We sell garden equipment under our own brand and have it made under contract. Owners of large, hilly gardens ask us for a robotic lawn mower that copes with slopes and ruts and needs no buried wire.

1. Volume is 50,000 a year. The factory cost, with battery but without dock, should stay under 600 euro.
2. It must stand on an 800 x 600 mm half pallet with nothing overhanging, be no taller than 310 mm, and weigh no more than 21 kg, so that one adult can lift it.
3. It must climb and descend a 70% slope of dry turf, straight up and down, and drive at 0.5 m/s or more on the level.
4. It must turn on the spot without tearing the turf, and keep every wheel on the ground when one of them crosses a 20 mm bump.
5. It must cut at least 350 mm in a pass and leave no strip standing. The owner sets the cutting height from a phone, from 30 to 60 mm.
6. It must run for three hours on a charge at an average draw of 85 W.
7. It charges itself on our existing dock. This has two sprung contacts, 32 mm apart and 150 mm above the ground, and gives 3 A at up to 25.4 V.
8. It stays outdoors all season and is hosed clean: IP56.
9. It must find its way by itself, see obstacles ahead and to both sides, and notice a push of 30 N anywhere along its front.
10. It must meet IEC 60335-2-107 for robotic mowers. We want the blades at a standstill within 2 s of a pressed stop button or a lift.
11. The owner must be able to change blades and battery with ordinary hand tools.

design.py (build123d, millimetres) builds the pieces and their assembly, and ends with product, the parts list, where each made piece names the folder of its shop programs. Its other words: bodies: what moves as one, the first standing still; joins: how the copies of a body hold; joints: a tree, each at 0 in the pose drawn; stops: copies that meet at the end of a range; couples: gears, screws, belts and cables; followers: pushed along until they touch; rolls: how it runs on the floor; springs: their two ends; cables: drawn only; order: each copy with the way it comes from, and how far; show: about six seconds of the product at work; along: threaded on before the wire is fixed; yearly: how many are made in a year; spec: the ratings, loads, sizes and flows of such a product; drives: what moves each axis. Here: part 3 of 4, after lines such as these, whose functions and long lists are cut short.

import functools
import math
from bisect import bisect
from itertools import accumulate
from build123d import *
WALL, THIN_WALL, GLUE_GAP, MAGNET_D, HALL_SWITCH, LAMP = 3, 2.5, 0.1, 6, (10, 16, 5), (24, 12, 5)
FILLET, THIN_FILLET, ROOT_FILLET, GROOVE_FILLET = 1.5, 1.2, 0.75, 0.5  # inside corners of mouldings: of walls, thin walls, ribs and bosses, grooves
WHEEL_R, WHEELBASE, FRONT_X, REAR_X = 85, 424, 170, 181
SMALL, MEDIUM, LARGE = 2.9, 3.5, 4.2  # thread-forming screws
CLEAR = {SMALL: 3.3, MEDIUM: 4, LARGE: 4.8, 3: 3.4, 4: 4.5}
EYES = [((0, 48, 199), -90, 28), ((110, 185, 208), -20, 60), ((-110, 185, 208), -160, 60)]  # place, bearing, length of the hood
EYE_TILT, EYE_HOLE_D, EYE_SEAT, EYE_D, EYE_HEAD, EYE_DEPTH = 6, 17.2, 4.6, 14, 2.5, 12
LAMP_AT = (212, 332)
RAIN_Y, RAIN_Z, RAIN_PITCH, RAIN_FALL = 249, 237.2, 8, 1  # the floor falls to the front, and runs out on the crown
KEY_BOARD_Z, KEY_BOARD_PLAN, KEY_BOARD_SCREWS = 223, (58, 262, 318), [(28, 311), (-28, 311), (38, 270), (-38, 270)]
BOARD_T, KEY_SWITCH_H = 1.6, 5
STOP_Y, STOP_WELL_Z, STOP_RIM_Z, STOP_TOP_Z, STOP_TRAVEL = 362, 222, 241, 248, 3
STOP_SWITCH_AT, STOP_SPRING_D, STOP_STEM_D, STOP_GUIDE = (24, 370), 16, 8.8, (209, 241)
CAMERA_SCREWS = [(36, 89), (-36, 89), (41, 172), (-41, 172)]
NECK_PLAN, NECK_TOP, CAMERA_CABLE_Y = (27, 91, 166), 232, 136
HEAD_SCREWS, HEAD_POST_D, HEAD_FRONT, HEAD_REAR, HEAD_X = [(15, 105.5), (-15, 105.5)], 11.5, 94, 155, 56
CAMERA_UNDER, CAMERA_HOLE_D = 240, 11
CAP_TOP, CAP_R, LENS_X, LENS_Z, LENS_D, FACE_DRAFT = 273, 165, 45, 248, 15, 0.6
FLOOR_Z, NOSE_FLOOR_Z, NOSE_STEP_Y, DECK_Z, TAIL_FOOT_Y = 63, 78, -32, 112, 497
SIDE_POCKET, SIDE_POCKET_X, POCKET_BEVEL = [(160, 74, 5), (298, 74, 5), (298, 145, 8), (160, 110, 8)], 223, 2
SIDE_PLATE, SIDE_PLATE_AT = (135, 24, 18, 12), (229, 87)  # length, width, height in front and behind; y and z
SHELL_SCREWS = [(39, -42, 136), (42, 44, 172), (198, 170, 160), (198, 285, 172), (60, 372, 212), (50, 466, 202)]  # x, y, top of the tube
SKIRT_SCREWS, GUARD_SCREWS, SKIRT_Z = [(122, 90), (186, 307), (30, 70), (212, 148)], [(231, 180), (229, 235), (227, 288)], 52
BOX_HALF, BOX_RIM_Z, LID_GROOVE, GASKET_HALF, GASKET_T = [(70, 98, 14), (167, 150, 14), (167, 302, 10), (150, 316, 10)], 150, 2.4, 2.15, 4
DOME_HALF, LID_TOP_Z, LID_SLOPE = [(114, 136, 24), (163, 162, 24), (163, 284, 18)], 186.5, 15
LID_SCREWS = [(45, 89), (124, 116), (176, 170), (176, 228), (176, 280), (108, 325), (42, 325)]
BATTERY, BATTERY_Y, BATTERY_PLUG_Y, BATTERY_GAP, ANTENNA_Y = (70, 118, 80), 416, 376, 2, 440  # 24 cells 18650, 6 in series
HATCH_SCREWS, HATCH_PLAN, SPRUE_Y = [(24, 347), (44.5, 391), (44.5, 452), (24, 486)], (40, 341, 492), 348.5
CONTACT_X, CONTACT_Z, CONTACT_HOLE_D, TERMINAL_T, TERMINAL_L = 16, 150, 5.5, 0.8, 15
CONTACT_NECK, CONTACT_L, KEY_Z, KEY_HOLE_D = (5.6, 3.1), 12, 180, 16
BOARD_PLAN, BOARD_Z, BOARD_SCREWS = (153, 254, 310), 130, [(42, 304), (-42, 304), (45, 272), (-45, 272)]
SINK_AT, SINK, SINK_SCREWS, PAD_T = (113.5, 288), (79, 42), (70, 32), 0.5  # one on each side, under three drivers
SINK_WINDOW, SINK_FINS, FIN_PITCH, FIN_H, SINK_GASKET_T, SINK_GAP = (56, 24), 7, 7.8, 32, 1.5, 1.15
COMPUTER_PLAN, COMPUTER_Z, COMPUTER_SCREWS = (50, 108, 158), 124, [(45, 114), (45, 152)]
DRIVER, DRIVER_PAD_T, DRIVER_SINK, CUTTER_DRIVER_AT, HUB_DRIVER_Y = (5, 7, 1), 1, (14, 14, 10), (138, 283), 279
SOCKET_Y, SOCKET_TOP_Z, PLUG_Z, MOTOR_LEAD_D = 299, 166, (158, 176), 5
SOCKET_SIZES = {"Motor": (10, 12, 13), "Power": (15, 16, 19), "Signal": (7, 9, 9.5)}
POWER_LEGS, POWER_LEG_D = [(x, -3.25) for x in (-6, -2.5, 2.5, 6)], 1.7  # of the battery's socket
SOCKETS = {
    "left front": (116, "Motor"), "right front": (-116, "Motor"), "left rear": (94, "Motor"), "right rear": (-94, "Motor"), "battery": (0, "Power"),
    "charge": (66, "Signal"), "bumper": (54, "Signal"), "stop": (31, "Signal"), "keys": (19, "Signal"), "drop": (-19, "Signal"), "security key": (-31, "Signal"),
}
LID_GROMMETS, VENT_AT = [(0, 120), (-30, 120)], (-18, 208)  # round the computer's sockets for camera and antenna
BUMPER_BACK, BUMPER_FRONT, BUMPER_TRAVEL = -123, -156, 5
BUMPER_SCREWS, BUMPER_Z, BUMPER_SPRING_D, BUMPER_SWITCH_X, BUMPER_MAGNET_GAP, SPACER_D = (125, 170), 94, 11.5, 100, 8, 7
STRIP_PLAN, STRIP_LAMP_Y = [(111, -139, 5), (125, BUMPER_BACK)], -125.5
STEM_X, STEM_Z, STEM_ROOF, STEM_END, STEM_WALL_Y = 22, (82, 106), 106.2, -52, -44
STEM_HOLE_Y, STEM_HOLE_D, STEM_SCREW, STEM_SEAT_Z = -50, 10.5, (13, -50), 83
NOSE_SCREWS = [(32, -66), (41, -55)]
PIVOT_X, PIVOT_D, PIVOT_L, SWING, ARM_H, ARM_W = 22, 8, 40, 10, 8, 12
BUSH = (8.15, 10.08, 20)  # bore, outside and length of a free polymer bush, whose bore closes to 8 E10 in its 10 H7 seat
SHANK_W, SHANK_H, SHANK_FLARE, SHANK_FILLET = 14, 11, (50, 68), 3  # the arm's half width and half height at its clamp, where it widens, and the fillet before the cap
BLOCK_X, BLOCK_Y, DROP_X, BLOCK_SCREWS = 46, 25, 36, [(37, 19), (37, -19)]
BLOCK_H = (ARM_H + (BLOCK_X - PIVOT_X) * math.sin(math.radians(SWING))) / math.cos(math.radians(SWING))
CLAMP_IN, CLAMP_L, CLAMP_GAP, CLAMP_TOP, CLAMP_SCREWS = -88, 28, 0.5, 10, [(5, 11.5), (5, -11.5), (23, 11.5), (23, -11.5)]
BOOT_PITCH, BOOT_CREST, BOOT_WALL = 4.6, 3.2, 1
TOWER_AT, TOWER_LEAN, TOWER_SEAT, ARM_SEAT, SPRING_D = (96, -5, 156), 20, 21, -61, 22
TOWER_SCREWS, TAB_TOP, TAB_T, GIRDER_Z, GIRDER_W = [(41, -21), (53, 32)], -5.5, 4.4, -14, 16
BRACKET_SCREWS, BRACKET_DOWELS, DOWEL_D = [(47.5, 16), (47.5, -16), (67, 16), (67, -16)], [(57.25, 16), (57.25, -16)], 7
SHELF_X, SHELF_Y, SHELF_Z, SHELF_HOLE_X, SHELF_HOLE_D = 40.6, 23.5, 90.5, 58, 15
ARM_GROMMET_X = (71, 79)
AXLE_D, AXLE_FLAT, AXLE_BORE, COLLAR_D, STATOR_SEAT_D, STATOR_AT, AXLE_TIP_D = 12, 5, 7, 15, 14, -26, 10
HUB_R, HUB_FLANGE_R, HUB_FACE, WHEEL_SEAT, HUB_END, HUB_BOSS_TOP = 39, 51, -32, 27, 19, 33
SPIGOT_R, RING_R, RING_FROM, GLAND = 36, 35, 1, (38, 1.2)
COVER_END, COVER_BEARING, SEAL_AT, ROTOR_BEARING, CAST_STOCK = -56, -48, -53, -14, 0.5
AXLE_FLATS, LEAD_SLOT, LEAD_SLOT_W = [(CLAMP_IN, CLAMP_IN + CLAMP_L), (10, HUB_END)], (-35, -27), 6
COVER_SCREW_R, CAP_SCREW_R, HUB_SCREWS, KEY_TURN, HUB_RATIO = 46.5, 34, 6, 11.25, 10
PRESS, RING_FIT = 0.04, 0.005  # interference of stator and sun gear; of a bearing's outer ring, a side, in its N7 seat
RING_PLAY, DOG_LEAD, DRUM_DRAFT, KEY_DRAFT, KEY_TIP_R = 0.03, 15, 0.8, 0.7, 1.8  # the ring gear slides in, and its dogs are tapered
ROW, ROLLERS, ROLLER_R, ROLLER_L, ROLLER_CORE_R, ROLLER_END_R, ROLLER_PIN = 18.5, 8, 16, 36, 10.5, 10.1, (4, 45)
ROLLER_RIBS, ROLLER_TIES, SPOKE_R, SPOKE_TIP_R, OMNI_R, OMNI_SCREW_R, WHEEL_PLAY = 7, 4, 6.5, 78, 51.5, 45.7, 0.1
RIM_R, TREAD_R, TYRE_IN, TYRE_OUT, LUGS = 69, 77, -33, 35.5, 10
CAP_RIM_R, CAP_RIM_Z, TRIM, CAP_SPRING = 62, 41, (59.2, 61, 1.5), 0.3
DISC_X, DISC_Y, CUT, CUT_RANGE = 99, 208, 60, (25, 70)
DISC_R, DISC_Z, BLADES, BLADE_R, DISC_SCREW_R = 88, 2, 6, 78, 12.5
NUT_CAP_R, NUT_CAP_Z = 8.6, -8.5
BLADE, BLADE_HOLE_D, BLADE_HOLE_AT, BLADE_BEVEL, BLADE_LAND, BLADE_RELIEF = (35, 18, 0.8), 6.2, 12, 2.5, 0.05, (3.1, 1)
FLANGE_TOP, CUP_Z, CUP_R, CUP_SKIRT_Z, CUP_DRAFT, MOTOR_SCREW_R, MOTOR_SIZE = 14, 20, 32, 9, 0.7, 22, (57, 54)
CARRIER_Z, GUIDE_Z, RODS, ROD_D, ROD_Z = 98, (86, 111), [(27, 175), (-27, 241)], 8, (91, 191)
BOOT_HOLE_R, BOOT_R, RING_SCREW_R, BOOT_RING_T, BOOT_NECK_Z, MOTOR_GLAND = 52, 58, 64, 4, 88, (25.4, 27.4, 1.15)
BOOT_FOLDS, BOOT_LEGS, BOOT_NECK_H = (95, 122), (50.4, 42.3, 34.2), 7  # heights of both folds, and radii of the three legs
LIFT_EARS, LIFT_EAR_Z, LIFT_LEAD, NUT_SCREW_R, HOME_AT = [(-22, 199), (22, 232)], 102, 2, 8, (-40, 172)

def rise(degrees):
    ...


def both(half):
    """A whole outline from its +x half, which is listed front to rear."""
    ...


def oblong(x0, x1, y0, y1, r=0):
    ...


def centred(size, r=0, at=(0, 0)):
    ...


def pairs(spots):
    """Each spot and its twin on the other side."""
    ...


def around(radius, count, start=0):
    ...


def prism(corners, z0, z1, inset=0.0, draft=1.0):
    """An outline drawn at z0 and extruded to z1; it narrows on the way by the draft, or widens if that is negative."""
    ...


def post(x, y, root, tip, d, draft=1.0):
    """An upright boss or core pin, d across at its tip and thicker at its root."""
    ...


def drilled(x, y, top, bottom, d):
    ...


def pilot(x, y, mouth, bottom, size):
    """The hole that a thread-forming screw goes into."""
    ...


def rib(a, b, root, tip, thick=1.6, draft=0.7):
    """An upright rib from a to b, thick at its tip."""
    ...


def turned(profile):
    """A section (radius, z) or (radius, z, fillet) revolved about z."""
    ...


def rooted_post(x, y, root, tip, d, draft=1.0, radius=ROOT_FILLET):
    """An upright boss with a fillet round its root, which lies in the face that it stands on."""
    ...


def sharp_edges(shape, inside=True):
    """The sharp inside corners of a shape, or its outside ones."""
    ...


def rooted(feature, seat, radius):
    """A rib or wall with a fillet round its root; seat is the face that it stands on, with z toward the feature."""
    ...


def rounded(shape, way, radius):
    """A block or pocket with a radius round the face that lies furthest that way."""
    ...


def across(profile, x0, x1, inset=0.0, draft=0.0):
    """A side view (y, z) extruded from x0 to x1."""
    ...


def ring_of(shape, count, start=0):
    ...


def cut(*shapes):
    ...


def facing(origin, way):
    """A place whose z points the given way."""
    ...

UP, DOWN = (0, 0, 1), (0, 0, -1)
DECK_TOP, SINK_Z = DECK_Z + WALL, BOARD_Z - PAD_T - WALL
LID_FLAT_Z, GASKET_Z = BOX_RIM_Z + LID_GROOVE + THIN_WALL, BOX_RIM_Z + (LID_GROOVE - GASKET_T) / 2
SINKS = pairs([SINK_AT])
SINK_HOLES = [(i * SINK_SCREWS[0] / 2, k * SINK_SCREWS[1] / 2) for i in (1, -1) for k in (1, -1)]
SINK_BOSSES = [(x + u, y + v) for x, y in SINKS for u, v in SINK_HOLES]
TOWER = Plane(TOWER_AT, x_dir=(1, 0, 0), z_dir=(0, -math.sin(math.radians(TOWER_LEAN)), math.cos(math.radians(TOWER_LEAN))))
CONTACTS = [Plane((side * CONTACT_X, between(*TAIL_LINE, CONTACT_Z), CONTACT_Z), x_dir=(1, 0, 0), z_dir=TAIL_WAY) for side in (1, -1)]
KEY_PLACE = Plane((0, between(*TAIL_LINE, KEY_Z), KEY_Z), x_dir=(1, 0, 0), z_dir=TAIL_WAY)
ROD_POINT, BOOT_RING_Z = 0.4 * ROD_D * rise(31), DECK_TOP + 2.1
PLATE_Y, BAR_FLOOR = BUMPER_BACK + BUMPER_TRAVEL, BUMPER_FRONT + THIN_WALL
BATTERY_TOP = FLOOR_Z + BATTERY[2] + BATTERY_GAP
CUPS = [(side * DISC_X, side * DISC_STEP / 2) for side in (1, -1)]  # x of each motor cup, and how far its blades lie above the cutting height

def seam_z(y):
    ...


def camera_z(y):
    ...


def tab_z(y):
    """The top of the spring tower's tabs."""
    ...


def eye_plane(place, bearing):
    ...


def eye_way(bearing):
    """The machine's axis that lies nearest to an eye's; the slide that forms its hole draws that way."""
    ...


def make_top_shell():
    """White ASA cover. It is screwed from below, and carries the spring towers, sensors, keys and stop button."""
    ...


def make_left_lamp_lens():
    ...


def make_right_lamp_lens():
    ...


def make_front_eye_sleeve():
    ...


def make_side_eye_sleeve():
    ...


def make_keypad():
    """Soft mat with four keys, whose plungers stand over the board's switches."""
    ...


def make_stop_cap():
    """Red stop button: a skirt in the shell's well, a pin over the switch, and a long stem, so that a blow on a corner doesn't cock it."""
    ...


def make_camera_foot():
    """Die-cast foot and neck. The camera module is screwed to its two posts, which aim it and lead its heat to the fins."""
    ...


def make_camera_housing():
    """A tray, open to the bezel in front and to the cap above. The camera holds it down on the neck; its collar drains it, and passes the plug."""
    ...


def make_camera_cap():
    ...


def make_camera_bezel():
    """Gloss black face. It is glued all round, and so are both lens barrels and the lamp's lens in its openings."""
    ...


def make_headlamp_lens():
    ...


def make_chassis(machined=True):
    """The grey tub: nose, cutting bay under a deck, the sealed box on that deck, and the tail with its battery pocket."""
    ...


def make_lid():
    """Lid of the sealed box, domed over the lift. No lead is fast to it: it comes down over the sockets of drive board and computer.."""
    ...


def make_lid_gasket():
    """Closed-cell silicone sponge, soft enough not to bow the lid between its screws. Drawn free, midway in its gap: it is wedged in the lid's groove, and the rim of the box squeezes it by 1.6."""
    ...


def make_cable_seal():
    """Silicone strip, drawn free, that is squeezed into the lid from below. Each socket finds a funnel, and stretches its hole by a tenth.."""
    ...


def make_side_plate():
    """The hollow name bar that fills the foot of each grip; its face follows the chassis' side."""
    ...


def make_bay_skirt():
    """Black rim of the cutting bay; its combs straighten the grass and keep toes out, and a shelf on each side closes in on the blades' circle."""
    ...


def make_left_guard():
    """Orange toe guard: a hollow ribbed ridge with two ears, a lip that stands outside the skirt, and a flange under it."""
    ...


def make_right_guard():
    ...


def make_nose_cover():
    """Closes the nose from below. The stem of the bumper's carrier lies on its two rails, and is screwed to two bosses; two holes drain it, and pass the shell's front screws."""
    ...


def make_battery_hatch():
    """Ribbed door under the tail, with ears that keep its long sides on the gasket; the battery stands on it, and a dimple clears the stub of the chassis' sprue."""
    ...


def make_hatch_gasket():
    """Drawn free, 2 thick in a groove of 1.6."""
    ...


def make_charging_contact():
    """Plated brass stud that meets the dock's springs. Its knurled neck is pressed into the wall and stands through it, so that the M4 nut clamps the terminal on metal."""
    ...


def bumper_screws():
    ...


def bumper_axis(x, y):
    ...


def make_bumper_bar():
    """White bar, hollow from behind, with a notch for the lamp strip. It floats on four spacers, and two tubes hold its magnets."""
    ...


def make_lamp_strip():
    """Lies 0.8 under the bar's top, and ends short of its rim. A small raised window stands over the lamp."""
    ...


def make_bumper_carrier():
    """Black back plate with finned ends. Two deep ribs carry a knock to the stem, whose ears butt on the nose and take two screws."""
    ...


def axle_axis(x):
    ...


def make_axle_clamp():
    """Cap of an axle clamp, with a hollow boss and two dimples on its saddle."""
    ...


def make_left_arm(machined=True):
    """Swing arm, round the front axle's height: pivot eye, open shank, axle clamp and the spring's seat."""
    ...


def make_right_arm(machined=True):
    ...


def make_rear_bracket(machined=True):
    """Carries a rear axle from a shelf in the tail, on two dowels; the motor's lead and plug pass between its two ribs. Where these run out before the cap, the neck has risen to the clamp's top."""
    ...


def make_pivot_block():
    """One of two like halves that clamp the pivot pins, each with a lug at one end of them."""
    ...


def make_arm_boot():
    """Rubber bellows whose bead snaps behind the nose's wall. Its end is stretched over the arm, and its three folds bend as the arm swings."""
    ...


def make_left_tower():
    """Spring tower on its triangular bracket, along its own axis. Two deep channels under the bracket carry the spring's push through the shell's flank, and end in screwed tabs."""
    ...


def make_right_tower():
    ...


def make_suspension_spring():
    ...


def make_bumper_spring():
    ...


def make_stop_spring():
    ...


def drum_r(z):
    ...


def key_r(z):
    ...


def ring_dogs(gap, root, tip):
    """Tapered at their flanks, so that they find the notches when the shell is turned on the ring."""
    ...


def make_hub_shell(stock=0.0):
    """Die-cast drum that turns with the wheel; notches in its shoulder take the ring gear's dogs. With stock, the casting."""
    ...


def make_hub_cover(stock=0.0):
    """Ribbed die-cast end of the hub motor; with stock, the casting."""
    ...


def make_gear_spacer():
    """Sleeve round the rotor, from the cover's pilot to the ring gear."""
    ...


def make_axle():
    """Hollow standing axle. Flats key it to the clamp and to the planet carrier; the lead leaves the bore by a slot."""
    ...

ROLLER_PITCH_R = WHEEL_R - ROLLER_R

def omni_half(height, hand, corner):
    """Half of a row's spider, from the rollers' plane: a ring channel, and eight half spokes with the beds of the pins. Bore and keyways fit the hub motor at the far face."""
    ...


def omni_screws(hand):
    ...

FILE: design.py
def make_omni_hub():
    with BuildPart() as hub:
        add(omni_half(ROW, 1, THIN_FILLET))
        add([post(x, y, 1, 11, 7.6, 0.6) for x, y in omni_screws(1)])
        cut(*[pilot(x, y, -1, 9, SMALL) for x, y in omni_screws(1)])
    return hub.part


def make_omni_clamp():
    with BuildPart() as clamp:
        add(omni_half(WHEEL_SEAT - ROW, -1, GROOVE_FILLET))
        cut(*[drilled(x, y, WALL + 1, -1, CLEAR[SMALL]) for x, y in omni_screws(-1)])
    return clamp.part


def tyre_keys(r):
    return [post(x, y, TYRE_IN + 2, 28, 2 * r, 0.6) for x, y in around(RIM_R - 1, LUGS, 90)]


def make_rear_rim():
    """A ribbed cup whose bore follows the hub motor's taper, with keys for the tyre and a groove that clears the tips of the cover screws."""
    web = -WHEEL_SEAT
    keys = around(HUB_R - 0.5, 4, KEY_TURN)
    relief = [(COVER_SCREW_R + out, web + depth, r) for out, depth, r in ((-2, 0, 0), (-1.7, 0.8, GROOVE_FILLET), (1.7, 0.8, GROOVE_FILLET), (2, 0, 0))]
    with BuildPart() as rim:
        add(turned([
            (drum_r(web) + WHEEL_PLAY, web), *relief, (RIM_R - 3.6, web, FILLET), (RIM_R - 3.4, TYRE_IN), (RIM_R + 3, TYRE_IN), (RIM_R + 3, TYRE_IN + THIN_WALL),
            (RIM_R, TYRE_IN + THIN_WALL, THIN_FILLET), (RIM_R - 0.6, 30), (RIM_R - 2.8, 30), (RIM_R - 3.4, web + WALL, FILLET), (42.4, web + WALL, FILLET),
            (41.7, WHEEL_SEAT), (drum_r(WHEEL_SEAT) + WHEEL_PLAY, WHEEL_SEAT),
        ]))
        add(ring_of(rooted(rib((41, 0), (RIM_R - 2.5, 0), web + 1, WHEEL_SEAT, 1.4, 0.55), Plane.XY.offset(web + WALL), ROOT_FILLET), LUGS - 2, 33.75))
        add([key - post(0, 0, -40, 40, 2 * RIM_R - 3, 0) for key in tyre_keys(1.9)] + [post(x, y, web, WHEEL_SEAT, 9, 0.6) - post(0, 0, -40, 40, 2 * HUB_R + 2, 0) for x, y in keys])
        cut(*[post(x, y, web - 1, WHEEL_SEAT, 2 * key_r(WHEEL_SEAT) + WHEEL_PLAY, KEY_DRAFT) for x, y in keys])
    return rim.part


def make_tyre():
    """Rubber tyre with staggered half-width lugs, and four fine ribs between each two. Its bore is drawn free, 2% under the rim."""
    inner = TYRE_IN + THIN_WALL
    carcass = [(RIM_R - 1.4, inner), (TREAD_R - 1, inner, 3), (TREAD_R, 0), (TREAD_R - 1.5, TYRE_OUT, 10), (CAP_RIM_R - 3, TYRE_OUT), (CAP_RIM_R - 3, 30), (RIM_R - 2, 30)]

    def lug(edge, top, root, tip):
        band = turned([(RIM_R + 1, 0), (top, 0), (top, edge, top - RIM_R - 2), (RIM_R + 1, edge)])
        return band & prism([(RIM_R, -root), (WHEEL_R + 1, -tip), (WHEEL_R + 1, tip), (RIM_R, root)], -40, 40, draft=0)

    step = 360 / LUGS
    with BuildPart() as tyre:
        add(turned(carcass))
        for edge, start in ((inner + 0.5, 90), (TYRE_OUT - 2.5, 90 + step / 2)):
            fine = lug(edge * 0.97, TREAD_R + 2.5, 2, 0.6) - post(0, 0, -40, 40, 200, 0).moved(Pos(0, 0, math.copysign(40, -edge) + edge * 0.3))
            add([*ring_of(lug(edge, WHEEL_R, 5.5, 2.5), LUGS, start), *[bar for k in range(4) for bar in ring_of(fine, LUGS, start + step * (k + 1.5) / 6)]])
        cut(*tyre_keys(1.9))
    return tyre.part


def make_hub_cap():
    """Dished cap, drawn free: its rim meets the wheel first, and six screws spring it down onto the hub's bosses, which clamps the wheel against the flange. A channel under the trim ring takes its glue and its gate."""
    inner, outer, deep = TRIM
    groove = [(inner, CAP_RIM_Z), (inner, CAP_RIM_Z - deep), (inner + 0.5, CAP_RIM_Z - deep), (inner + 0.6, CAP_RIM_Z - deep - 0.5), (outer, CAP_RIM_Z - deep - 0.5, GROOVE_FILLET), (outer, CAP_RIM_Z - 0.5)]
    face = [(0, 43), (31, 43, 1), (42, 36.5, THIN_FILLET), (44.5, 36.5), (45, 34, THIN_FILLET), (48, 34, THIN_FILLET), (57, CAP_RIM_Z, 1), *groove, (CAP_RIM_R - 0.1, CAP_RIM_Z - 0.5), (CAP_RIM_R, TYRE_OUT)]
    back = [
        (CAP_RIM_R - 2.2, TYRE_OUT), (CAP_RIM_R - 2.4, 37.5, THIN_FILLET), (56.5, 37.5, THIN_FILLET), (OMNI_R + 0.1, 33.5, THIN_FILLET), (OMNI_R, WHEEL_SEAT), (OMNI_R - 2.2, WHEEL_SEAT),
        (OMNI_R - 2.3, 31.5, THIN_FILLET), (42.8, 31.5), (42.3, 33.4, THIN_FILLET), (30.3, 40.5, THIN_FILLET), (0, 40.5),
    ]
    screws = around(CAP_SCREW_R, HUB_SCREWS)
    with BuildPart() as cap:
        add(turned(face + back))
        add([post(x, y, 42, HUB_BOSS_TOP + CAP_SPRING, 11) & turned([(0, 42), (30.6, 42), (42, 35.3), (42, 30), (0, 30)]) for x, y in screws])
        cut(*[post(x, y, 45, HUB_BOSS_TOP + WALL, 7.4, 2) for x, y in screws], *[drilled(x, y, 40, 30, CLEAR[3]) for x, y in screws])
    return cap.part


def make_trim_ring():
    inner, outer, deep = TRIM
    with BuildPart() as ring:
        add(turned([(inner + 0.05, CAP_RIM_Z - deep), (outer - 0.05, CAP_RIM_Z - deep), (outer - 0.05, CAP_RIM_Z + 0.5, 0.5), (inner + 0.05, CAP_RIM_Z + 0.5, 0.5)]))
    return ring.part


# ---------------------------------------------------------------- cutter and lift, from the blades' underside

BLADE_TOP = BLADE[2] + 0.4


def make_disc():
    """Cutting disc: the blades swing in six scallops, between the arms of a low star that shields them. A domed cap in the middle covers the shaft's nut."""
    pivots, star = around(BLADE_R, BLADES), DISC_Z - 7
    with BuildPart() as hollow:
        add(post(0, 0, DISC_Z + WALL, star + WALL, 2 * DISC_R - 6))
        cut(*[post(x, y, star, DISC_Z + WALL + 1, 55.5, 30) for x, y in pivots], post(0, 0, star, DISC_Z + WALL + 1, 45.5, 40))
        fillet([edge for edge in sharp_edges(hollow.part, inside=False) if edge.center().Z < DISC_Z + WALL - 1], FILLET)
    with BuildPart() as disc:
        add(post(0, 0, DISC_Z + WALL, star, 2 * DISC_R - 0.4, 1.5))
        cut(*[rounded(scallop, UP, FILLET) for scallop in (*[post(x, y, star, DISC_Z, 53, 30) for x, y in pivots], post(0, 0, star, DISC_Z, 44, 40))])
        cut(hollow.part)
        add([rooted_post(x, y, root, tip, 10, 1, r) for x, y in pivots for root, tip, r in ((DISC_Z, BLADE_TOP, GROOVE_FILLET), (DISC_Z + WALL, BLADE_TOP + 7.5, THIN_FILLET))])
        add(turned([(0, DISC_Z + 1), (NUT_CAP_R, DISC_Z + 1), (NUT_CAP_R - 0.2, NUT_CAP_Z, 3), (0, NUT_CAP_Z)]))
        cut(*[drilled(x, y, 10, 0, 5) for x, y in pivots], *[drilled(x, y, 10, 0, CLEAR[4]) for x, y in around(DISC_SCREW_R, 3)])
        cut(turned([(0, DISC_Z + WALL), (6.65, DISC_Z + WALL), (6.5, NUT_CAP_Z + 2, 1.2), (0, NUT_CAP_Z + 2)]))
    return disc.part


def make_blade():
    """Two edges and two holes, so that it can be turned twice; it points along x from its pivot."""
    length, width, thick = BLADE
    half, land = width / 2, BLADE_LAND
    section = [(-half, 0), (half, 0), (half, land), (half - BLADE_BEVEL, thick), (BLADE_BEVEL - half, thick), (-half, land)]
    with BuildPart() as blade:
        add(across(section, -BLADE_HOLE_AT, length - BLADE_HOLE_AT))
        with Locations((0, 0, thick), (length - 2 * BLADE_HOLE_AT, 0, thick)):
            Hole(BLADE_HOLE_D / 2)
    return blade.part


def blade_screw_profile(shank, relief=False):
    """Shoulder screw, as a standard screw lies: the shoulder bears on the insert at z = 0."""
    step, (neck, length) = BLADE_TOP + 0.2, BLADE_RELIEF
    run_out = [(shank / 2, -length), (neck / 2, -length), (neck / 2, 0)] if relief else [(shank / 2, 0)]
    return [(0, -6), (shank / 2, -6), *run_out, (3, 0), (3, step), (4.5, step), (4.5, step + 1.8), (3.4, step + 2.8), (0, step + 2.8)]


def make_blade_screw():
    top = blade_screw_profile(4)[-1][1]
    with BuildPart() as screw:
        add(turned(blade_screw_profile(4, True)))
        with BuildSketch(Plane.XY.offset(top)):
            RegularPolygon(1.5, 6, major_radius=False)
        extrude(amount=-2, mode=Mode.SUBTRACT)
    return screw.part


def shaft_flat(z0, z1, d):
    """The cutter motor's 8 mm shaft with its flat."""
    return drilled(0, 0, z0, z1, d) - prism(oblong(d / 2 - 0.8, 9, -9, 9), z0, z1, draft=0)


def make_disc_flange(machined=True):
    top = DISC_Z + WALL
    with BuildPart() as flange:
        add(turned([(0, DISC_Z), (6.4, DISC_Z), (6.5, top), (18, top), (17.8, top + 5, 1), (8, top + 5, 1), (7.8, FLANGE_TOP, 0.5), (0, FLANGE_TOP)]))
        if machined:
            cut(shaft_flat(DISC_Z, FLANGE_TOP, 8.04), *[drilled(x, y, top, top + 6, 4) for x, y in around(DISC_SCREW_R, 3)])
        else:
            cut(post(-0.4, 0, DISC_Z, FLANGE_TOP, 5.6, 2.5))
    return flange.part


def cup_r(z):
    return CUP_R + (z - CUP_SKIRT_Z) * rise(CUP_DRAFT)


def make_lift_carrier(machined=True):
    """A ribbed die-cast bridge with two motor cups, whose floors and skirts give the motors' heat to the air over the discs."""
    top = CARRIER_Z + WALL
    rods = [(x, y - DISC_Y) for x, y in RODS]
    plan = both([(43, -42, 10), (DISC_X, -36, 30), (DISC_X + 37, -22, 25), (DISC_X + 37, 22, 25), (DISC_X, 36, 30), (43, 42, 10)])
    with BuildPart() as carrier:
        add(prism(plan, CARRIER_Z, top, draft=1.5))
        add([post(x, 0, CARRIER_Z + 1, up + CUP_SKIRT_Z, 2 * cup_r(up + CUP_SKIRT_Z), CUP_DRAFT) for x, up in CUPS])
        add([post(x, y, CARRIER_Z + 1, z, ROD_D + 7, 1.5) for x, y in rods for z in GUIDE_Z])
        add([rib((-DISC_X + 20, y), (DISC_X - 20, y), top - 1, top + 8, 2, 3) for y in (-20, 20)])
        cut(
            *[post(x, 0, top + 9, up + CUP_Z + WALL, MOTOR_SIZE[0] + 1.2, 1.1) for x, up in CUPS],
            *[post(x, 0, up + CUP_SKIRT_Z - 1, up + CUP_Z, 2 * CUP_R - 5.4, 3) for x, up in CUPS],
            *[post(x, 0, up + CUP_Z + 4, up + CUP_Z, 25.1, 3) for x, up in CUPS],
            *[post(x + u, v, up + CUP_Z + 4, up + CUP_Z, CLEAR[4] - 0.1, 3) for x, up in CUPS for u, v in around(MOTOR_SCREW_R, 4, 45)],
            *[Pos(x, 0, up + CUP_Z + WALL) * turned([(r + way * z * rise(5), z) for r, way in zip(MOTOR_GLAND, (-1, 1)) for z in (1, -MOTOR_GLAND[2])[::-way]]) for x, up in CUPS],
            *[post(x, y, GUIDE_Z[1] + 1, GUIDE_Z[0] - 1, *((ROD_D + 2, 0) if machined else (ROD_D - 0.4, 2))) for x, y in rods],
            *[post(0, y, top + 1, CARRIER_Z - 1, CLEAR[3] - 0.1, 3) for y in (NUT_SCREW_R, -NUT_SCREW_R)],
            post(0, 0, top + 1, CARRIER_Z - 1, 10.2, 3),
            post(HOME_AT[0], HOME_AT[1] - DISC_Y, top + 1, CARRIER_Z, MAGNET_D + GLUE_GAP, 3),
        )
    return carrier.part


def make_cutter_boot():
    """Rolling boot from the deck to a motor cup, round the cutter's axis. As the cup goes down, both round folds roll and use up the middle leg, which is good for 38 mm.."""
    (low, high), (outer, middle, inner), half = BOOT_FOLDS, BOOT_LEGS, BOOT_WALL / 2
    r, neck = (outer - middle) / 2 - 0.15, cup_r(BOOT_NECK_Z - CUT) - 0.1

    def face(way):
        """One side of the wall, from the flange to the neck."""
        out = way * half
        foot = low - out
        return [
            (outer + out, DECK_TOP + 1 - way), (outer + out - 0.2, foot, r + out), (middle - out, foot, r + out),
            (middle - out - 0.2, high - out, r - out), (inner + out, high - out, r - out), (inner + out - 0.2, BOOT_NECK_Z + BOOT_NECK_H + 2),
            (neck + 1 + way, BOOT_NECK_Z + BOOT_NECK_H), (neck + 1 + way, BOOT_NECK_Z),
        ]

    with BuildPart() as boot:
        add(turned([(BOOT_R, DECK_TOP), *face(1), *face(-1)[::-1], (BOOT_R, DECK_TOP + 2)]))
    return boot.part


def make_boot_ring():
    """Die-cast, to be stiff between its screws. Its bead presses 0.5 into the boot's flange when its ears meet their bosses."""
    ears, top, bead = around(RING_SCREW_R, 4, 45), BOOT_RING_Z + BOOT_RING_T, (BOOT_HOLE_R + BOOT_R) / 2
    section = [
        (BOOT_HOLE_R - 1, BOOT_RING_Z), (bead - 0.9, BOOT_RING_Z), (bead - 0.6, BOOT_RING_Z - 0.6), (bead + 0.6, BOOT_RING_Z - 0.6), (bead + 0.9, BOOT_RING_Z),
        (BOOT_R + 2, BOOT_RING_Z), (BOOT_R + 2, BOOT_RING_Z + 1.5), (BOOT_R + 1.85, top), (BOOT_HOLE_R - 0.7, top),
    ]
    with BuildPart() as ring:
        add([turned(section), *[post(x, y, BOOT_RING_Z, top, 11, 2.5) for x, y in ears]])
        cut(*[post(x, y, top, BOOT_RING_Z, CLEAR[MEDIUM], 3) for x, y in ears])
    return ring.part

# ---------------------------------------------------------------- circuit boards


def bare_board(plan, screws):
    half, front, rear = plan
    with BuildPart() as board:
        with BuildSketch():
            with Locations((0, (front + rear) / 2)):
                RectangleRounded(2 * half, rear - front, 2)
            with Locations(screws):
                Circle(1.6, mode=Mode.SUBTRACT)
        extrude(amount=BOARD_T)
    return board.part


def make_drive_board():
    with BuildPart() as board:
        add(bare_board(BOARD_PLAN, BOARD_SCREWS + SINK_BOSSES))
        cut(*[drilled(SOCKETS["battery"][0] + x, SOCKET_Y + y, BOARD_T, 0, POWER_LEG_D) for x, y in POWER_LEGS])
    return board.part


def make_heat_sink():
    """Die-cast. It lies under three motor drivers and shuts a window in the deck, through which its fins hang into the draught of the discs."""
    length = SINK_WINDOW[1] - 3
    with BuildPart() as sink:
        add(prism(centred(SINK, 3), 0, WALL, draft=3))
        add([rib((x, 1 - length / 2), (x, length / 2 - 1), 1, -FIN_H, 1.6, 1.5) for x in (FIN_PITCH * (k - (SINK_FINS - 1) / 2) for k in range(SINK_FINS))])
        cut(*[post(x, y, WALL + 1, -1, CLEAR[SMALL], 3) for x, y in SINK_HOLES])
    return sink.part


def sink_gasket_plan(gap):
    return centred([size + 2 * gap for size in SINK_WINDOW], 3 + gap)


def make_sink_gasket():
    """Self-adhesive, and drawn free: the window's rim presses 0.35 into it."""
    with BuildPart() as gasket:
        add(prism(sink_gasket_plan(3), -SINK_GASKET_T, 0, draft=0))
        cut(prism(sink_gasket_plan(-1), -SINK_GASKET_T, 0, draft=0))
    return gasket.part


def make_key_board():
    return bare_board(KEY_BOARD_PLAN, KEY_BOARD_SCREWS)


# ---------------------------------------------------------------- bought parts


def round_part(profile, *holes):
    with BuildPart() as part:
        add(turned(profile))
        if holes:
            cut(*holes)
    return part.part


def tube(bore, outside, z0, z1, inner_edge=0.0, outer_edge=0.0):
    return round_part([(bore / 2, z0, inner_edge), (outside / 2, z0, outer_edge), (outside / 2, z1, outer_edge), (bore / 2, z1, inner_edge)])


def hexagon(flats, z0, z1):
    return prism(around(flats / math.sqrt(3), 6), z0, z1, draft=0)


def make_tapping_screw(d, length):
    head, high = {SMALL: (5.5, 2.4), MEDIUM: (6.6, 2.9), LARGE: (8, 3.5)}[d]
    recess = [prism(oblong(-a, a, -b, b), high, high - 1.4, draft=0) for a, b in ((0.45 * d, 0.4), (0.4, 0.45 * d))]
    return round_part([(0, -length), (0.1 * d, -length), (d / 2, 0.8 * d - length), (d / 2, 0), (head / 2, 0), (head / 2, 0.58 * high), (0.34 * head, high), (0, high)], *recess)


def make_cap_screw(d, length):
    r = {3: 2.75, 4: 3.5}[d]
    return round_part([(0, -length), (0.39 * d, -length), (d / 2, 0.12 * d - length), (d / 2, 0), (r, 0), (r, 0.9 * d), (r - 0.1 * d, d), (0, d)], hexagon(d / 2 + 1, 0.45 * d, d))


def make_button_screw(length):
    return round_part([(0, -length), (1.55, -length), (2, 0.5 - length), (2, 0), (3.8, 0), (3.8, 0.33), (3.45, 0.9), (1.55, 2.2), (0, 2.2)], hexagon(2.5, 0.9, 2.2))


def make_nut(d, flats, high, collar=0.0):
    with BuildPart() as nut:
        add(hexagon(flats, 0, high))
        if collar:
            add(post(0, 0, high, high + collar, 0.8 * flats, 21))
        cut(drilled(0, 0, 0, high + collar, d))
    return nut.part


def make_pin(d, length):
    return round_part([(0, 0), (0.4 * d, 0), (d / 2, 0.1 * d), (d / 2, length - 0.1 * d), (0.4 * d, length), (0, length)])


def make_bearing(bore, outside, width):
    """Inner and outer ring."""
    return tube(bore, bore + 0.32 * (outside - bore), 0, width, 0.3), tube(bore + 0.345 * (outside - bore), outside, 0, width, 0, 0.3)


def make_o_ring(bore, cord):
    with BuildPart() as ring:
        Torus((bore + cord) / 2, cord / 2)
    return ring.part


def make_block(x, y, z, r=1.5):
    with BuildPart() as block:
        with BuildSketch():
            RectangleRounded(x, y, r)
        extrude(amount=z)
    return block.part


def make_shaft_seal():
    return round_part([(6, 0), (11, 0, 0.5), (11, 5), (9.2, 5), (9.2, 1.5), (7.5, 1.5), (7.5, 4), (6, 4)])


def make_stator():
    r = (STATOR_SEAT_D - PRESS) / 2
    return round_part([(r, STATOR_AT, 0.5), (12, STATOR_AT), (13, -31), (25, -31, 1.5), (25, -28), (27, -28), (27, -16), (25, -16), (25, -13.5, 1), (15, -13.5), (14.5, -16), (r, -16)])


def make_rotor():
    return round_part([(10.5 - RING_FIT, ROTOR_BEARING), (13.5, ROTOR_BEARING), (13.5, -12), (27.5, -12), (27.5, -29), (32.5, -29), (32.5, -9.5), (13.5, -9.5), (13.5, -1), (10.5 - RING_FIT, -1)])


def make_sun_gear():
    return round_part([(6.5, -3.7), (10.5 + PRESS / 2, -3.7), (10.5 + PRESS / 2, -1), (8.5, -1), (8.5, 9.5), (6.5, 9.5)])


def make_planet_carrier():
    start = AXLE_FLATS[1][0]
    bore = drilled(0, 0, start, HUB_END, AXLE_D) - prism(oblong(-8, 8, AXLE_FLAT, 9), 0, HUB_END, draft=0)
    return round_part([(8.7, 3), (30, 3), (30, HUB_END - 2), (0, HUB_END - 2), (0, start), (8.7, start)], bore)


def make_ring_gear():
    with BuildPart() as gear:
        add(turned([(9, RING_FROM), (RING_R - RING_PLAY, RING_FROM), (RING_R - RING_PLAY, HUB_END - 2, 0.5), (30.2, HUB_END - 2), (30.2, 2.6), (9, 2.6)]))
        add(ring_dogs(0, HUB_END - 3, HUB_END - 0.2))
    return gear.part


def make_cutter_motor():
    d, length = MOTOR_SIZE
    face = CUP_Z + WALL
    body = [(5.1, face - 2), (12.5, face - 2), (12.5, face), (d / 2, face), (d / 2, face + length, 4), (0, face + length), (0, face + 20.2), (5.1, face + 20.2)]
    return round_part(body, *[drilled(x, y, face, face + 8, 4) for x, y in around(MOTOR_SCREW_R, 4, 45)])


def make_cutter_shaft():
    with BuildPart() as shaft:
        add([drilled(0, 0, FLANGE_TOP, CUP_Z + WALL + 20, 10), shaft_flat(DISC_Z + 0.5, FLANGE_TOP, 8), drilled(0, 0, DISC_Z - 8, DISC_Z + 1, 6)])
    return shaft.part


LIFT_TOP = CUT_RANGE[0] + CARRIER_Z - 9


def make_lift_motor():
    """Worm gearmotor with two ears, in place on the deck."""
    with BuildPart() as motor:
        add([prism(oblong(-16, 16, DISC_Y - 15, DISC_Y + 31, 3), LIFT_TOP - 22, LIFT_TOP, draft=0), facing((0, DISC_Y + 30, LIFT_TOP - 11), (0, 1, 0)) * Solid.make_cylinder(11, 38)])
        add([prism(oblong(*sorted((x * 0.6, x * 1.22)), y - 5, y + 5, 2), LIFT_EAR_Z, LIFT_EAR_Z + WALL, draft=0) for x, y in LIFT_EARS])
        cut(drilled(0, DISC_Y, LIFT_TOP, LIFT_TOP - 16, 8.1), *[drilled(x, y, LIFT_EAR_Z + 4, LIFT_EAR_Z - 1, CLEAR[MEDIUM]) for x, y in LIFT_EARS])
    return motor.part


def make_lift_nut():
    return round_part([(4, 8.5), (5.1, 8.5), (5.1, 0), (11, 0), (11, -5), (4, -5)], *[drilled(0, y, 0, -5, 3) for y in (NUT_SCREW_R, -NUT_SCREW_R)])


def make_battery():
    with BuildPart() as pack:
        add([make_block(*BATTERY, 5), drilled(0, BATTERY_PLUG_Y - BATTERY_Y, BATTERY[2], BATTERY[2] + BATTERY_GAP + 7, 8)])
    return pack.part


def make_battery_socket():
    return round_part([(4, 0), (7, 0), (7, WALL), (9, WALL), (9, 5), (6, 5), (6, 14), (0, 14), (0, 7), (4, 7)])


def make_computer():
    half, front, rear = COMPUTER_PLAN
    with BuildPart() as module:
        add([prism(oblong(-half, half, front, rear, 3), 0, 2, draft=0), prism(oblong(12 - half, half - 12, front + 2, rear - 2, 2), 2, 16, draft=0)])
        cut(*[drilled(x, y, 3, -1, CLEAR[SMALL]) for x, y in pairs(COMPUTER_SCREWS)], *[prism(oblong(x - 1.5, x + 1.5, front, rear), 17, 9, draft=0) for x in (-21, -14, -7, 7, 14, 21, 28)])
        add([drilled(x, y, 2, SOCKET_TOP_Z - COMPUTER_Z, SOCKET_SIZES["Signal"][0]) for x, y in LID_GROMMETS])
    return module.part


def make_thermal_pad():
    with BuildPart() as pad:
        add(make_block(*SINK, PAD_T, 3))
        cut(*[drilled(x, y, PAD_T, 0, CLEAR[SMALL]) for x, y in SINK_HOLES])
    return pad.part


def make_socket(kind):
    """Potted socket on the drive board; a keyway in its barrel lets the plug on one way only."""
    barrel, foot, _ = SOCKET_SIZES[kind]
    top = SOCKET_TOP_Z - BOARD_Z - BOARD_T
    with BuildPart() as socket:
        add([make_block(foot, foot, 6, 1), turned([(0, 1), (barrel / 2, 1), (barrel / 2, top - 1), (barrel / 2 - 1, top), (0, top)])])
        cut(prism(centred((1.5, 2), at=(0, barrel / 2)), top - 7, top, draft=0))
    return socket.part


def make_plug(kind):
    """Moulded on its lead, and drawn free: its lip grips the socket's barrel."""
    barrel, _, outside = SOCKET_SIZES[kind]
    (low, high), bore, r = PLUG_Z, barrel / 2 - 0.02, outside / 2
    return round_part([(bore, low), (r, low), (r, high - 5), (r - 1.5, high), (0, high), (0, SOCKET_TOP_Z), (bore, SOCKET_TOP_Z)])


def make_key_socket():
    r = KEY_HOLE_D / 2
    return round_part([(5, 1.5), (r + 2, 1.5, 0.5), (r + 2, 0), (r, 0), (r, -WALL), (r + 0.5, -WALL), (r - 0.4, -7), (r - 0.4, -16), (0, -16), (0, -11), (5, -11)])


def make_security_key():
    """A bridging plug with a grip; without it nothing in the mower has current."""
    with BuildPart() as key:
        add([drilled(0, 0, -11, 2, 10.04), drilled(0, 0, 1.5, 3.5, KEY_HOLE_D), prism(centred((KEY_HOLE_D - 2, 4), 1.5), 3, 9.5, draft=-2)])
    return key.part


def make_arm_grommet():
    """Slit block, set in sealant, that shuts the arm's slot in the mouth of the boot; drawn free."""
    half = ARM_W - 4.5
    with BuildPart() as grommet:
        add(across(oblong(-half, half, -SHANK_H, SHANK_H), *ARM_GROMMET_X))
        cut(axle_axis(0) * drilled(0, 0, *ARM_GROMMET_X, MOTOR_LEAD_D - 0.4))
    return grommet.part


def make_driver_sink():
    width, length, high = DRIVER_SINK
    with BuildPart() as sink:
        Box(width, length, high, align=(Align.CENTER, Align.CENTER, Align.MIN))
        with Locations((0, 0, 2)), GridLocations(3.25, 0, 4, 1):
            Box(2.25, length, high, align=(Align.CENTER, Align.CENTER, Align.MIN), mode=Mode.SUBTRACT)
    return sink.part


def make_stereo_camera():
    with BuildPart() as camera:
        add(prism(oblong(-50, 50, HEAD_FRONT + 4, HEAD_FRONT + 19, 2), CAMERA_UNDER, 2 * LENS_Z - CAMERA_UNDER, draft=0))
        cut(*[drilled(x, y, CAMERA_UNDER, CAMERA_UNDER + 7, 3) for x, y in HEAD_SCREWS])
        for x in (LENS_X, -LENS_X):
            add(facing((x, HEAD_FRONT + 5, LENS_Z), (0, -1, 0)) * turned([(0, 0), (LENS_D / 2, 0), (LENS_D / 2, 7.5), (6, 7.5), (5, 5.5), (3, 6.6, 4), (0, 7)]))
    return camera.part


def make_ultrasonic_sensor():
    head, body = EYE_D / 2, EYE_D / 2 - 0.75
    return round_part([(0, -EYE_DEPTH), (body, -EYE_DEPTH, 1), (body, -EYE_HEAD), (head, -EYE_HEAD), (head, 0, 0.6), (0, 0)])


def make_ring_terminal():
    """Lies on z = 0, with its barrel toward +y."""
    with BuildPart() as terminal:
        add([drilled(0, 0, 0, TERMINAL_T, 8), prism(oblong(-1.5, 1.5, 0, TERMINAL_L - 2), 0, TERMINAL_T, draft=0)])
        add(facing((0, TERMINAL_L, 2.1), (0, -1, 0)) * Solid.make_cylinder(2, 7))
        cut(drilled(0, 0, 0, TERMINAL_T, 4.3))
    return terminal.part


def make_boot_clamp():
    """Stepless ear clamp, closed 0.3 into the boot's neck."""
    r, low = cup_r(BOOT_NECK_Z - CUT) + 1.6, BOOT_NECK_Z + 0.5
    with BuildPart() as clamp:
        add([drilled(0, 0, low, low + 5, 2 * r + 1.2), prism(oblong(-3, 3, r, r + 3.5, 1), low, low + 5, draft=0)])
        cut(drilled(0, 0, low, low + 5, 2 * r), prism(oblong(-2.4, 2.4, r + 0.6, r + 2.9, 0.5), low, low + 5, draft=0))
    return clamp.part


def make_stop_switch():
    return round_part([(0, -15), (5, -15), (5, 0), (6.5, 0), (6.5, 2), (2.05, 2), (2.05, -8), (0, -8)])


def make_grommet():
    """Drawn free: it is squeezed in its hole, and stretched by a tenth over a socket."""
    bore = 0.45 * SOCKET_SIZES["Signal"][0]
    return round_part([(bore, 1.5), (bore, -3), (bore + 0.8, -4), (4.6, -4), (5.8, -THIN_WALL), (5.2, -THIN_WALL), (5.2, 0), (7, 0), (7, 1.5)])


def make_vent():
    return round_part([(0, -6), (5.6, -6), (6.5, -THIN_WALL), (6, -THIN_WALL), (6, 0), (8, 0), (8, 4, 1), (0, 4)])


# ---------------------------------------------------------------- where everything stands

SIDES = (1, -1)
WHEELS = ["left front", "right front", "left rear", "right rear"]
HUBS = [Plane((side * x, y, WHEEL_R), x_dir=(0, side, 0), z_dir=(side, 0, 0)) for x, y in ((FRONT_X, 0), (REAR_X, WHEELBASE)) for side in SIDES]
# The rows of the omni wheels, each with z toward its hub half
ROWS = [hub.location * row for hub in HUBS[:2] for row in (Pos(0, 0, -ROW), Pos(0, 0, ROW) * Rot(0, 0, 180 / ROLLERS) * Rot(180, 0, 0))]
ROLLER_PLACES = [row * Rot(0, 0, k * 360 / ROLLERS) * Pos(ROLLER_PITCH_R, 0, 0) * Rot(90, 0, 0) for row in ROWS for k in range(ROLLERS)]
CLAMPS = [Pos(side * (x + CLAMP_IN), y, WHEEL_R) * Rot(0, 0, 90 - 90 * side) * Rot(180, 0, 0) for x, y in ((FRONT_X, 0), (REAR_X, WHEELBASE)) for side in SIDES]
TOWERS = [Plane((side * TOWER_AT[0], *TOWER_AT[1:]), x_dir=(1, 0, 0), z_dir=TOWER.z_dir) for side in SIDES]
BOOTS = [Pos(), Pos(0, 0, 2 * WHEEL_R) * Rot(0, 180, 0)]
CUTTERS = [Pos(x, DISC_Y, CUT + up) for x, up in CUPS]
BLADE_PLACES = [cutter * Rot(0, 0, k * 360 / BLADES) * Pos(BLADE_R, 0, 0) for cutter in CUTTERS for k in range(BLADES)]
EYE_PLACES = [eye_plane(place, bearing) for place, bearing, _ in EYES]
EYE_WAYS = [eye_way(bearing) for _, bearing, _ in EYES]
SLEEVE_PLACES = [Plane(eye.origin, x_dir=way - eye.z_dir * way.dot(eye.z_dir), z_dir=eye.z_dir).location for eye, way in zip(EYE_PLACES, EYE_WAYS)]
LAMP_PLACES = [Plane((side * LAMP_AT[0], LAMP_AT[1], seam_z(LAMP_AT[1])), x_dir=(1, 0, 0), z_dir=(0, seam_z(0) - seam_z(1), 1)) for side in SIDES]
STRIP_LAMP = Plane((0, STRIP_LAMP_Y, STEM_Z[1] + (STRIP_LAMP_Y - PLATE_Y) * rise(1)), x_dir=(1, 0, 0), z_dir=(0, -rise(1), 1))
BUMPER_SWITCHES = [Plane((side * BUMPER_SWITCH_X, PLATE_Y, BUMPER_Z), x_dir=(0, 0, 1), z_dir=(0, -1, 0)) for side in SIDES]
CUTTER_DRIVERS = [Pos(x, y, BOARD_Z + BOARD_T) for x, y in pairs([CUTTER_DRIVER_AT])]
SOCKET_PLACES = {kind: [(x, SOCKET_Y) for x, size in SOCKETS.values() if size == kind] for kind in SOCKET_SIZES}
TERMINALS = [plane.location * Pos(0, 0, -CONTACT_NECK[1]) * Rot(180, 0, 0) for plane in CONTACTS]
FACE = Pos(0, HEAD_FRONT, NECK_TOP) * Rot(-FACE_DRAFT, 0, 0) * Pos(0, -HEAD_FRONT, -NECK_TOP)
CARRIER_TOP, BLOCK_TOP, FLIP = CUT + CARRIER_Z + WALL, WHEEL_R + BLOCK_H + WALL, Rot(180, 0, 0)

if __name__ == "__main__":
    screw, long_screw, small_screw = make_tapping_screw(MEDIUM, 13), make_tapping_screw(MEDIUM, 16), make_tapping_screw(SMALL, 9.5)
    longest_screw, large_screw = make_tapping_screw(MEDIUM, 22), make_tapping_screw(LARGE, 16)
    m3x8, m3x10, m4x8, m4x12, motor_screw = make_cap_screw(3, 8), make_cap_screw(3, 10), make_cap_screw(4, 8), make_cap_screw(4, 12), make_button_screw(8)
    cover_bearing, rotor_bearing, tip_bearing = make_bearing(12, 28, 8), make_bearing(12, 21, 5), make_bearing(10, 22, 6)
    hall_switch, lamp, magnet, washer = make_block(*HALL_SWITCH), make_block(*LAMP), make_pin(MAGNET_D, 3), tube(4.3, 12, 0, 1)
    hubs, bush = [hub.location for hub in HUBS], tube(*BUSH[:2], 0, BUSH[2])

    def at(places, piece):
        return [place * piece for place in places]

    def down(spots, z):
        """Screws that go in from above."""
        return [Pos(x, y, z) for x, y in spots]

    def up(spots, z):
        """Screws that go in from below."""
        return [Pos(x, y, z) * FLIP for x, y in spots]

    def on(places, *spots):
        return [place * spot for place in places for spot in spots]

    assembly = Compound(children=[
        Pos() * make_chassis(),  # Chassis-1
        Pos() * make_top_shell(),  # Top shell-1
        *at([Pos(x, y, z - WALL) * FLIP for x, y, z in pairs(SHELL_SCREWS)], screw),  # Shell screw
        Pos() * make_lid(),  # Lid-1
        Pos() * make_lid_gasket(),  # Lid gasket-1
        *at(down(pairs(LID_SCREWS), BOX_RIM_Z + WALL), screw),  # Lid screw
        Pos() * make_cable_seal(),  # Cable seal-1
        *at(down(LID_GROMMETS, LID_FLAT_Z), make_grommet()),  # Grommet
        Pos(*VENT_AT, LID_TOP_Z) * make_vent(),  # Pressure vent-1
        *at([Plane((side * SIDE_POCKET_X, *SIDE_PLATE_AT), x_dir=(0, 1, 0), z_dir=(side, 0, 0)).location for side in SIDES], make_side_plate()),  # Side plate
        Pos() * make_bay_skirt(),  # Bay skirt-1
        *at(up(pairs(SKIRT_SCREWS), FLOOR_Z - WALL), screw),  # Skirt screw
        Pos() * make_left_guard(),  # Left side guard-1
        Pos() * make_right_guard(),  # Right side guard-1
        *at(up(pairs(GUARD_SCREWS), SKIRT_Z - WALL), longest_screw),  # Guard screw
        Pos() * make_nose_cover(),  # Nose cover-1
        *at(up(pairs(NOSE_SCREWS), NOSE_FLOOR_Z - WALL), screw),  # Nose screw
        Pos(0, BATTERY_Y, FLOOR_Z) * make_battery(),  # Battery-1
        Pos(0, BATTERY_Y + 8, BATTERY_TOP) * FLIP * make_block(50, 70, 3),  # Battery pad-1
        Pos(0, BATTERY_PLUG_Y, BATTERY_TOP) * make_battery_socket(),  # Battery socket-1
        Pos() * make_battery_hatch(),  # Battery hatch-1
        Pos() * make_hatch_gasket(),  # Hatch gasket-1
        *at(up(pairs(HATCH_SCREWS), FLOOR_Z - 4), screw),  # Hatch screw
        *at([plane.location for plane in CONTACTS], make_charging_contact()),  # Charging contact
        *at(TERMINALS, make_ring_terminal()),  # Ring terminal
        *at(on(TERMINALS, Pos(0, 0, TERMINAL_T)), make_nut(4, 7, 3.2, 1.8)),  # Contact nut
        KEY_PLACE.location * make_key_socket(),  # Security key socket-1
        KEY_PLACE.location * make_security_key(),  # Security key-1
        *at(down(SINKS, SINK_Z), make_heat_sink()),  # Heat sink
        *at(down(SINKS, SINK_Z), make_sink_gasket()),  # Sink gasket
        *at(down(SINKS, SINK_Z + WALL), make_thermal_pad()),  # Thermal pad
        Pos(0, 0, BOARD_Z) * make_drive_board(),  # Drive board-1
        *at(down(SOCKET_PLACES["Motor"], BOARD_Z + BOARD_T), make_socket("Motor")),  # Motor socket
        *at(down(SOCKET_PLACES["Power"], BOARD_Z + BOARD_T), make_socket("Power")),  # Power socket
        *at(down(SOCKET_PLACES["Signal"], BOARD_Z + BOARD_T), make_socket("Signal")),  # Signal socket
        *at(down(SOCKET_PLACES["Motor"], 0), make_plug("Motor")),  # Motor plug
        *at(down(SOCKET_PLACES["Power"], 0), make_plug("Power")),  # Power plug
        *at(down(SOCKET_PLACES["Signal"] + LID_GROMMETS, 0), make_plug("Signal")),  # Signal plug
        *at(CUTTER_DRIVERS, make_block(*DRIVER, 0.2)),  # Cutter driver
        *at(on(CUTTER_DRIVERS, Pos(0, 0, DRIVER[2])), make_block(*DRIVER[:2], DRIVER_PAD_T, 0.2)),  # Driver thermal pad
        *at(on(CUTTER_DRIVERS, Pos(0, 0, DRIVER[2] + DRIVER_PAD_T)), make_driver_sink()),  # Driver heat sink
        *at(down(BOARD_SCREWS + SINK_BOSSES, BOARD_Z + BOARD_T), make_tapping_screw(SMALL, 13)),  # Board screw
        Pos(0, 0, COMPUTER_Z) * make_computer(),  # Computer-1
        *at(down(pairs(COMPUTER_SCREWS), COMPUTER_Z + 2), small_screw),  # Computer screw
        Pos(0, ANTENNA_Y, BATTERY_TOP + WALL) * make_block(55, 55, 12, 6),  # Antenna-1
        *at([plane.location * Rot(0, 0, 90) for plane in LAMP_PLACES], lamp),  # Side lamp
        Pos() * make_left_lamp_lens(),  # Left lamp lens-1
        Pos() * make_right_lamp_lens(),  # Right lamp lens-1
        SLEEVE_PLACES[0] * make_front_eye_sleeve(),  # Front eye sleeve-1
        *at(SLEEVE_PLACES[1:], make_side_eye_sleeve()),  # Side eye sleeve
        *at([eye.location * Pos(0, 0, 1) for eye in EYE_PLACES], make_ultrasonic_sensor()),  # Ultrasonic sensor
        *at(down(pairs([(RAIN_PITCH / 2, RAIN_Y)]), RAIN_Z - 11), make_pin(3, 12)),  # Rain electrode
        Pos() * make_keypad(),  # Keypad-1
        Pos(0, 0, KEY_BOARD_Z) * make_key_board(),  # Key board-1
        *at(up(KEY_BOARD_SCREWS, KEY_BOARD_Z), small_screw),  # Key board screw
        Pos() * make_stop_cap(),  # Stop button-1
        Pos(0, STOP_Y, STOP_WELL_Z) * make_stop_spring(),  # Stop spring-1
        Pos(0, STOP_Y, STOP_GUIDE[0]) * FLIP * washer,  # Stop washer-1
        Pos(0, STOP_Y, STOP_GUIDE[0] - 1) * FLIP * large_screw,  # Stop screw-1
        Pos(*STOP_SWITCH_AT, STOP_WELL_Z) * make_stop_switch(),  # Stop switch-1
        Pos(*STOP_SWITCH_AT, STOP_WELL_Z - 4) * make_pin(4, 13),  # Stop switch plunger-1
        Pos() * make_camera_foot(),  # Camera foot-1
        *at([Pos(x, y, camera_z(y) + 6) for x, y in CAMERA_SCREWS], screw),  # Camera screw
        Pos() * make_camera_housing(),  # Camera housing-1
        *at(up(HEAD_SCREWS, CAMERA_UNDER - WALL), m3x8),  # Head screw
        Pos() * make_stereo_camera(),  # Stereo camera-1
        FACE * make_camera_bezel(),  # Camera bezel-1
        FACE * make_headlamp_lens(),  # Headlamp lens-1
        Pos() * make_camera_cap(),  # Camera cap-1
        Pos() * make_bumper_carrier(),  # Bumper carrier-1
        *at(up(pairs([STEM_SCREW]), STEM_SEAT_Z - WALL), screw),  # Stem screw
        STRIP_LAMP.location * lamp,  # Bumper lamp-1
        *at([plane.location for plane in BUMPER_SWITCHES], hall_switch),  # Bumper switch
        Pos() * make_bumper_bar(),  # Bumper bar-1
        Pos() * make_lamp_strip(),  # Lamp strip-1
        *at([plane.location * Pos(0, 0, HALL_SWITCH[2] + BUMPER_MAGNET_GAP) for plane in BUMPER_SWITCHES], magnet),  # Bumper magnet
        *at([bumper_axis(side * BUMPER_SCREWS[1], BAR_FLOOR) for side in SIDES], make_bumper_spring()),  # Bumper spring
        *at([bumper_axis(x, BUMPER_BACK) for x in bumper_screws()], tube(3.6, SPACER_D, 0, BUMPER_TRAVEL + WALL)),  # Bumper spacer
        *at([bumper_axis(x, PLATE_Y + WALL) for x in bumper_screws()], washer),  # Bumper washer
        *at([bumper_axis(x, PLATE_Y + WALL + 1) for x in bumper_screws()], longest_screw),  # Bumper screw
        *at([Pos(0, 0, WHEEL_R) * FLIP, Pos(0, 0, WHEEL_R)], make_pivot_block()),  # Pivot block
        *at(down(pairs(BLOCK_SCREWS), WHEEL_R + WALL), long_screw),  # Block screw
        *at([facing((side * PIVOT_X, -PIVOT_L / 2, WHEEL_R), (0, 1, 0)) for side in SIDES], make_pin(PIVOT_D, PIVOT_L)),  # Pivot pin
        Pos(0, 0, WHEEL_R) * make_left_arm(),  # Left swing arm-1
        Pos(0, 0, WHEEL_R) * make_right_arm(),  # Right swing arm-1
        *at([facing((side * PIVOT_X, -10, WHEEL_R), (0, 1, 0)) for side in SIDES], bush),  # Arm bush
        *at([Pos(0, 0, WHEEL_R) * Rot(0, 0, turn) for turn in (0, 180)], make_arm_grommet()),  # Arm grommet
        *at(down(pairs([(DROP_X, 0)]), WHEEL_R + 2.5), magnet),  # Arm magnet
        *at(down(pairs([(DROP_X, 0)]), BLOCK_TOP), hall_switch),  # Wheel drop switch
        *at(BOOTS, make_arm_boot()),  # Arm boot
        TOWERS[0].location * make_left_tower(),  # Left spring tower-1
        TOWERS[1].location * make_right_tower(),  # Right spring tower-1
        *at([Pos(x, y, tab_z(y) - 3.3) * FLIP for x, y in pairs(TOWER_SCREWS)], screw),  # Tower screw
        *at([tower.location * Pos(0, 0, ARM_SEAT) for tower in TOWERS], make_suspension_spring()),  # Suspension spring
        *at([Pos(0, WHEELBASE, WHEEL_R) * Rot(0, 0, turn) for turn in (0, 180)], make_rear_bracket()),  # Rear bracket
        *at(up([(x, WHEELBASE + y) for x, y in pairs(BRACKET_SCREWS)], SHELF_Z - 5), large_screw),  # Bracket screw
        *at(CLAMPS, make_axle_clamp()),  # Axle clamp
        *at(on(CLAMPS, *down(CLAMP_SCREWS, CLAMP_GAP + 5)), m4x12),  # Clamp screw, thread lock
        *at(hubs, make_axle()),  # Axle
        *at(hubs, tube(MOTOR_LEAD_D - 0.3, AXLE_BORE + 0.5, CLAMP_IN, CLAMP_IN + 8)),  # Lead seal
        *at(hubs, make_stator()),  # Hub stator
        *at(hubs, make_rotor()),  # Hub rotor
        *at(on(hubs, Pos(0, 0, ROTOR_BEARING), Pos(0, 0, ROTOR_BEARING + 5)), rotor_bearing[0]),  # Rotor bearing inner
        *at(on(hubs, Pos(0, 0, ROTOR_BEARING), Pos(0, 0, ROTOR_BEARING + 5)), rotor_bearing[1]),  # Rotor bearing outer
        *at(hubs, make_sun_gear()),  # Sun gear
        *at(hubs, make_planet_carrier()),  # Planet carrier
        *at(hubs, make_ring_gear()),  # Ring gear

        *at(hubs, make_gear_spacer()),  # Gear spacer
        *at(on(hubs, Pos(0, 0, HUB_END)), tip_bearing[0]),  # Tip bearing inner
        *at(on(hubs, Pos(0, 0, HUB_END)), tip_bearing[1]),  # Tip bearing outer
        *at(on(hubs, Pos(0, 0, COVER_BEARING)), cover_bearing[0]),  # Cover bearing inner
        *at(on(hubs, Pos(0, 0, COVER_BEARING)), cover_bearing[1]),  # Cover bearing outer
        *at(on(hubs, Pos(0, 0, SEAL_AT)), make_shaft_seal()),  # Shaft seal
        *at(hubs, make_hub_shell()),  # Hub shell
        *at(on(hubs, Pos(0, 0, HUB_FACE + GLAND[1] / 2)), make_o_ring(2 * SPIGOT_R, 1.5)),  # Hub O-ring
        *at(hubs, make_hub_cover()),  # Hub cover
        *at(on(hubs, *up(around(COVER_SCREW_R, HUB_SCREWS), HUB_FACE - WALL)), m3x8),  # Hub cover screw, thread lock
        *at(ROWS, make_omni_hub()),  # Omni hub
        *at(on(ROWS, FLIP), make_omni_clamp()),  # Omni clamp
        *at(on(ROWS, *up(omni_screws(1), -WALL)), small_screw),  # Omni screw
        *at(on(ROLLER_PLACES, Pos(0, 0, -ROLLER_PIN[1] / 2)), make_pin(*ROLLER_PIN)),  # Roller pin
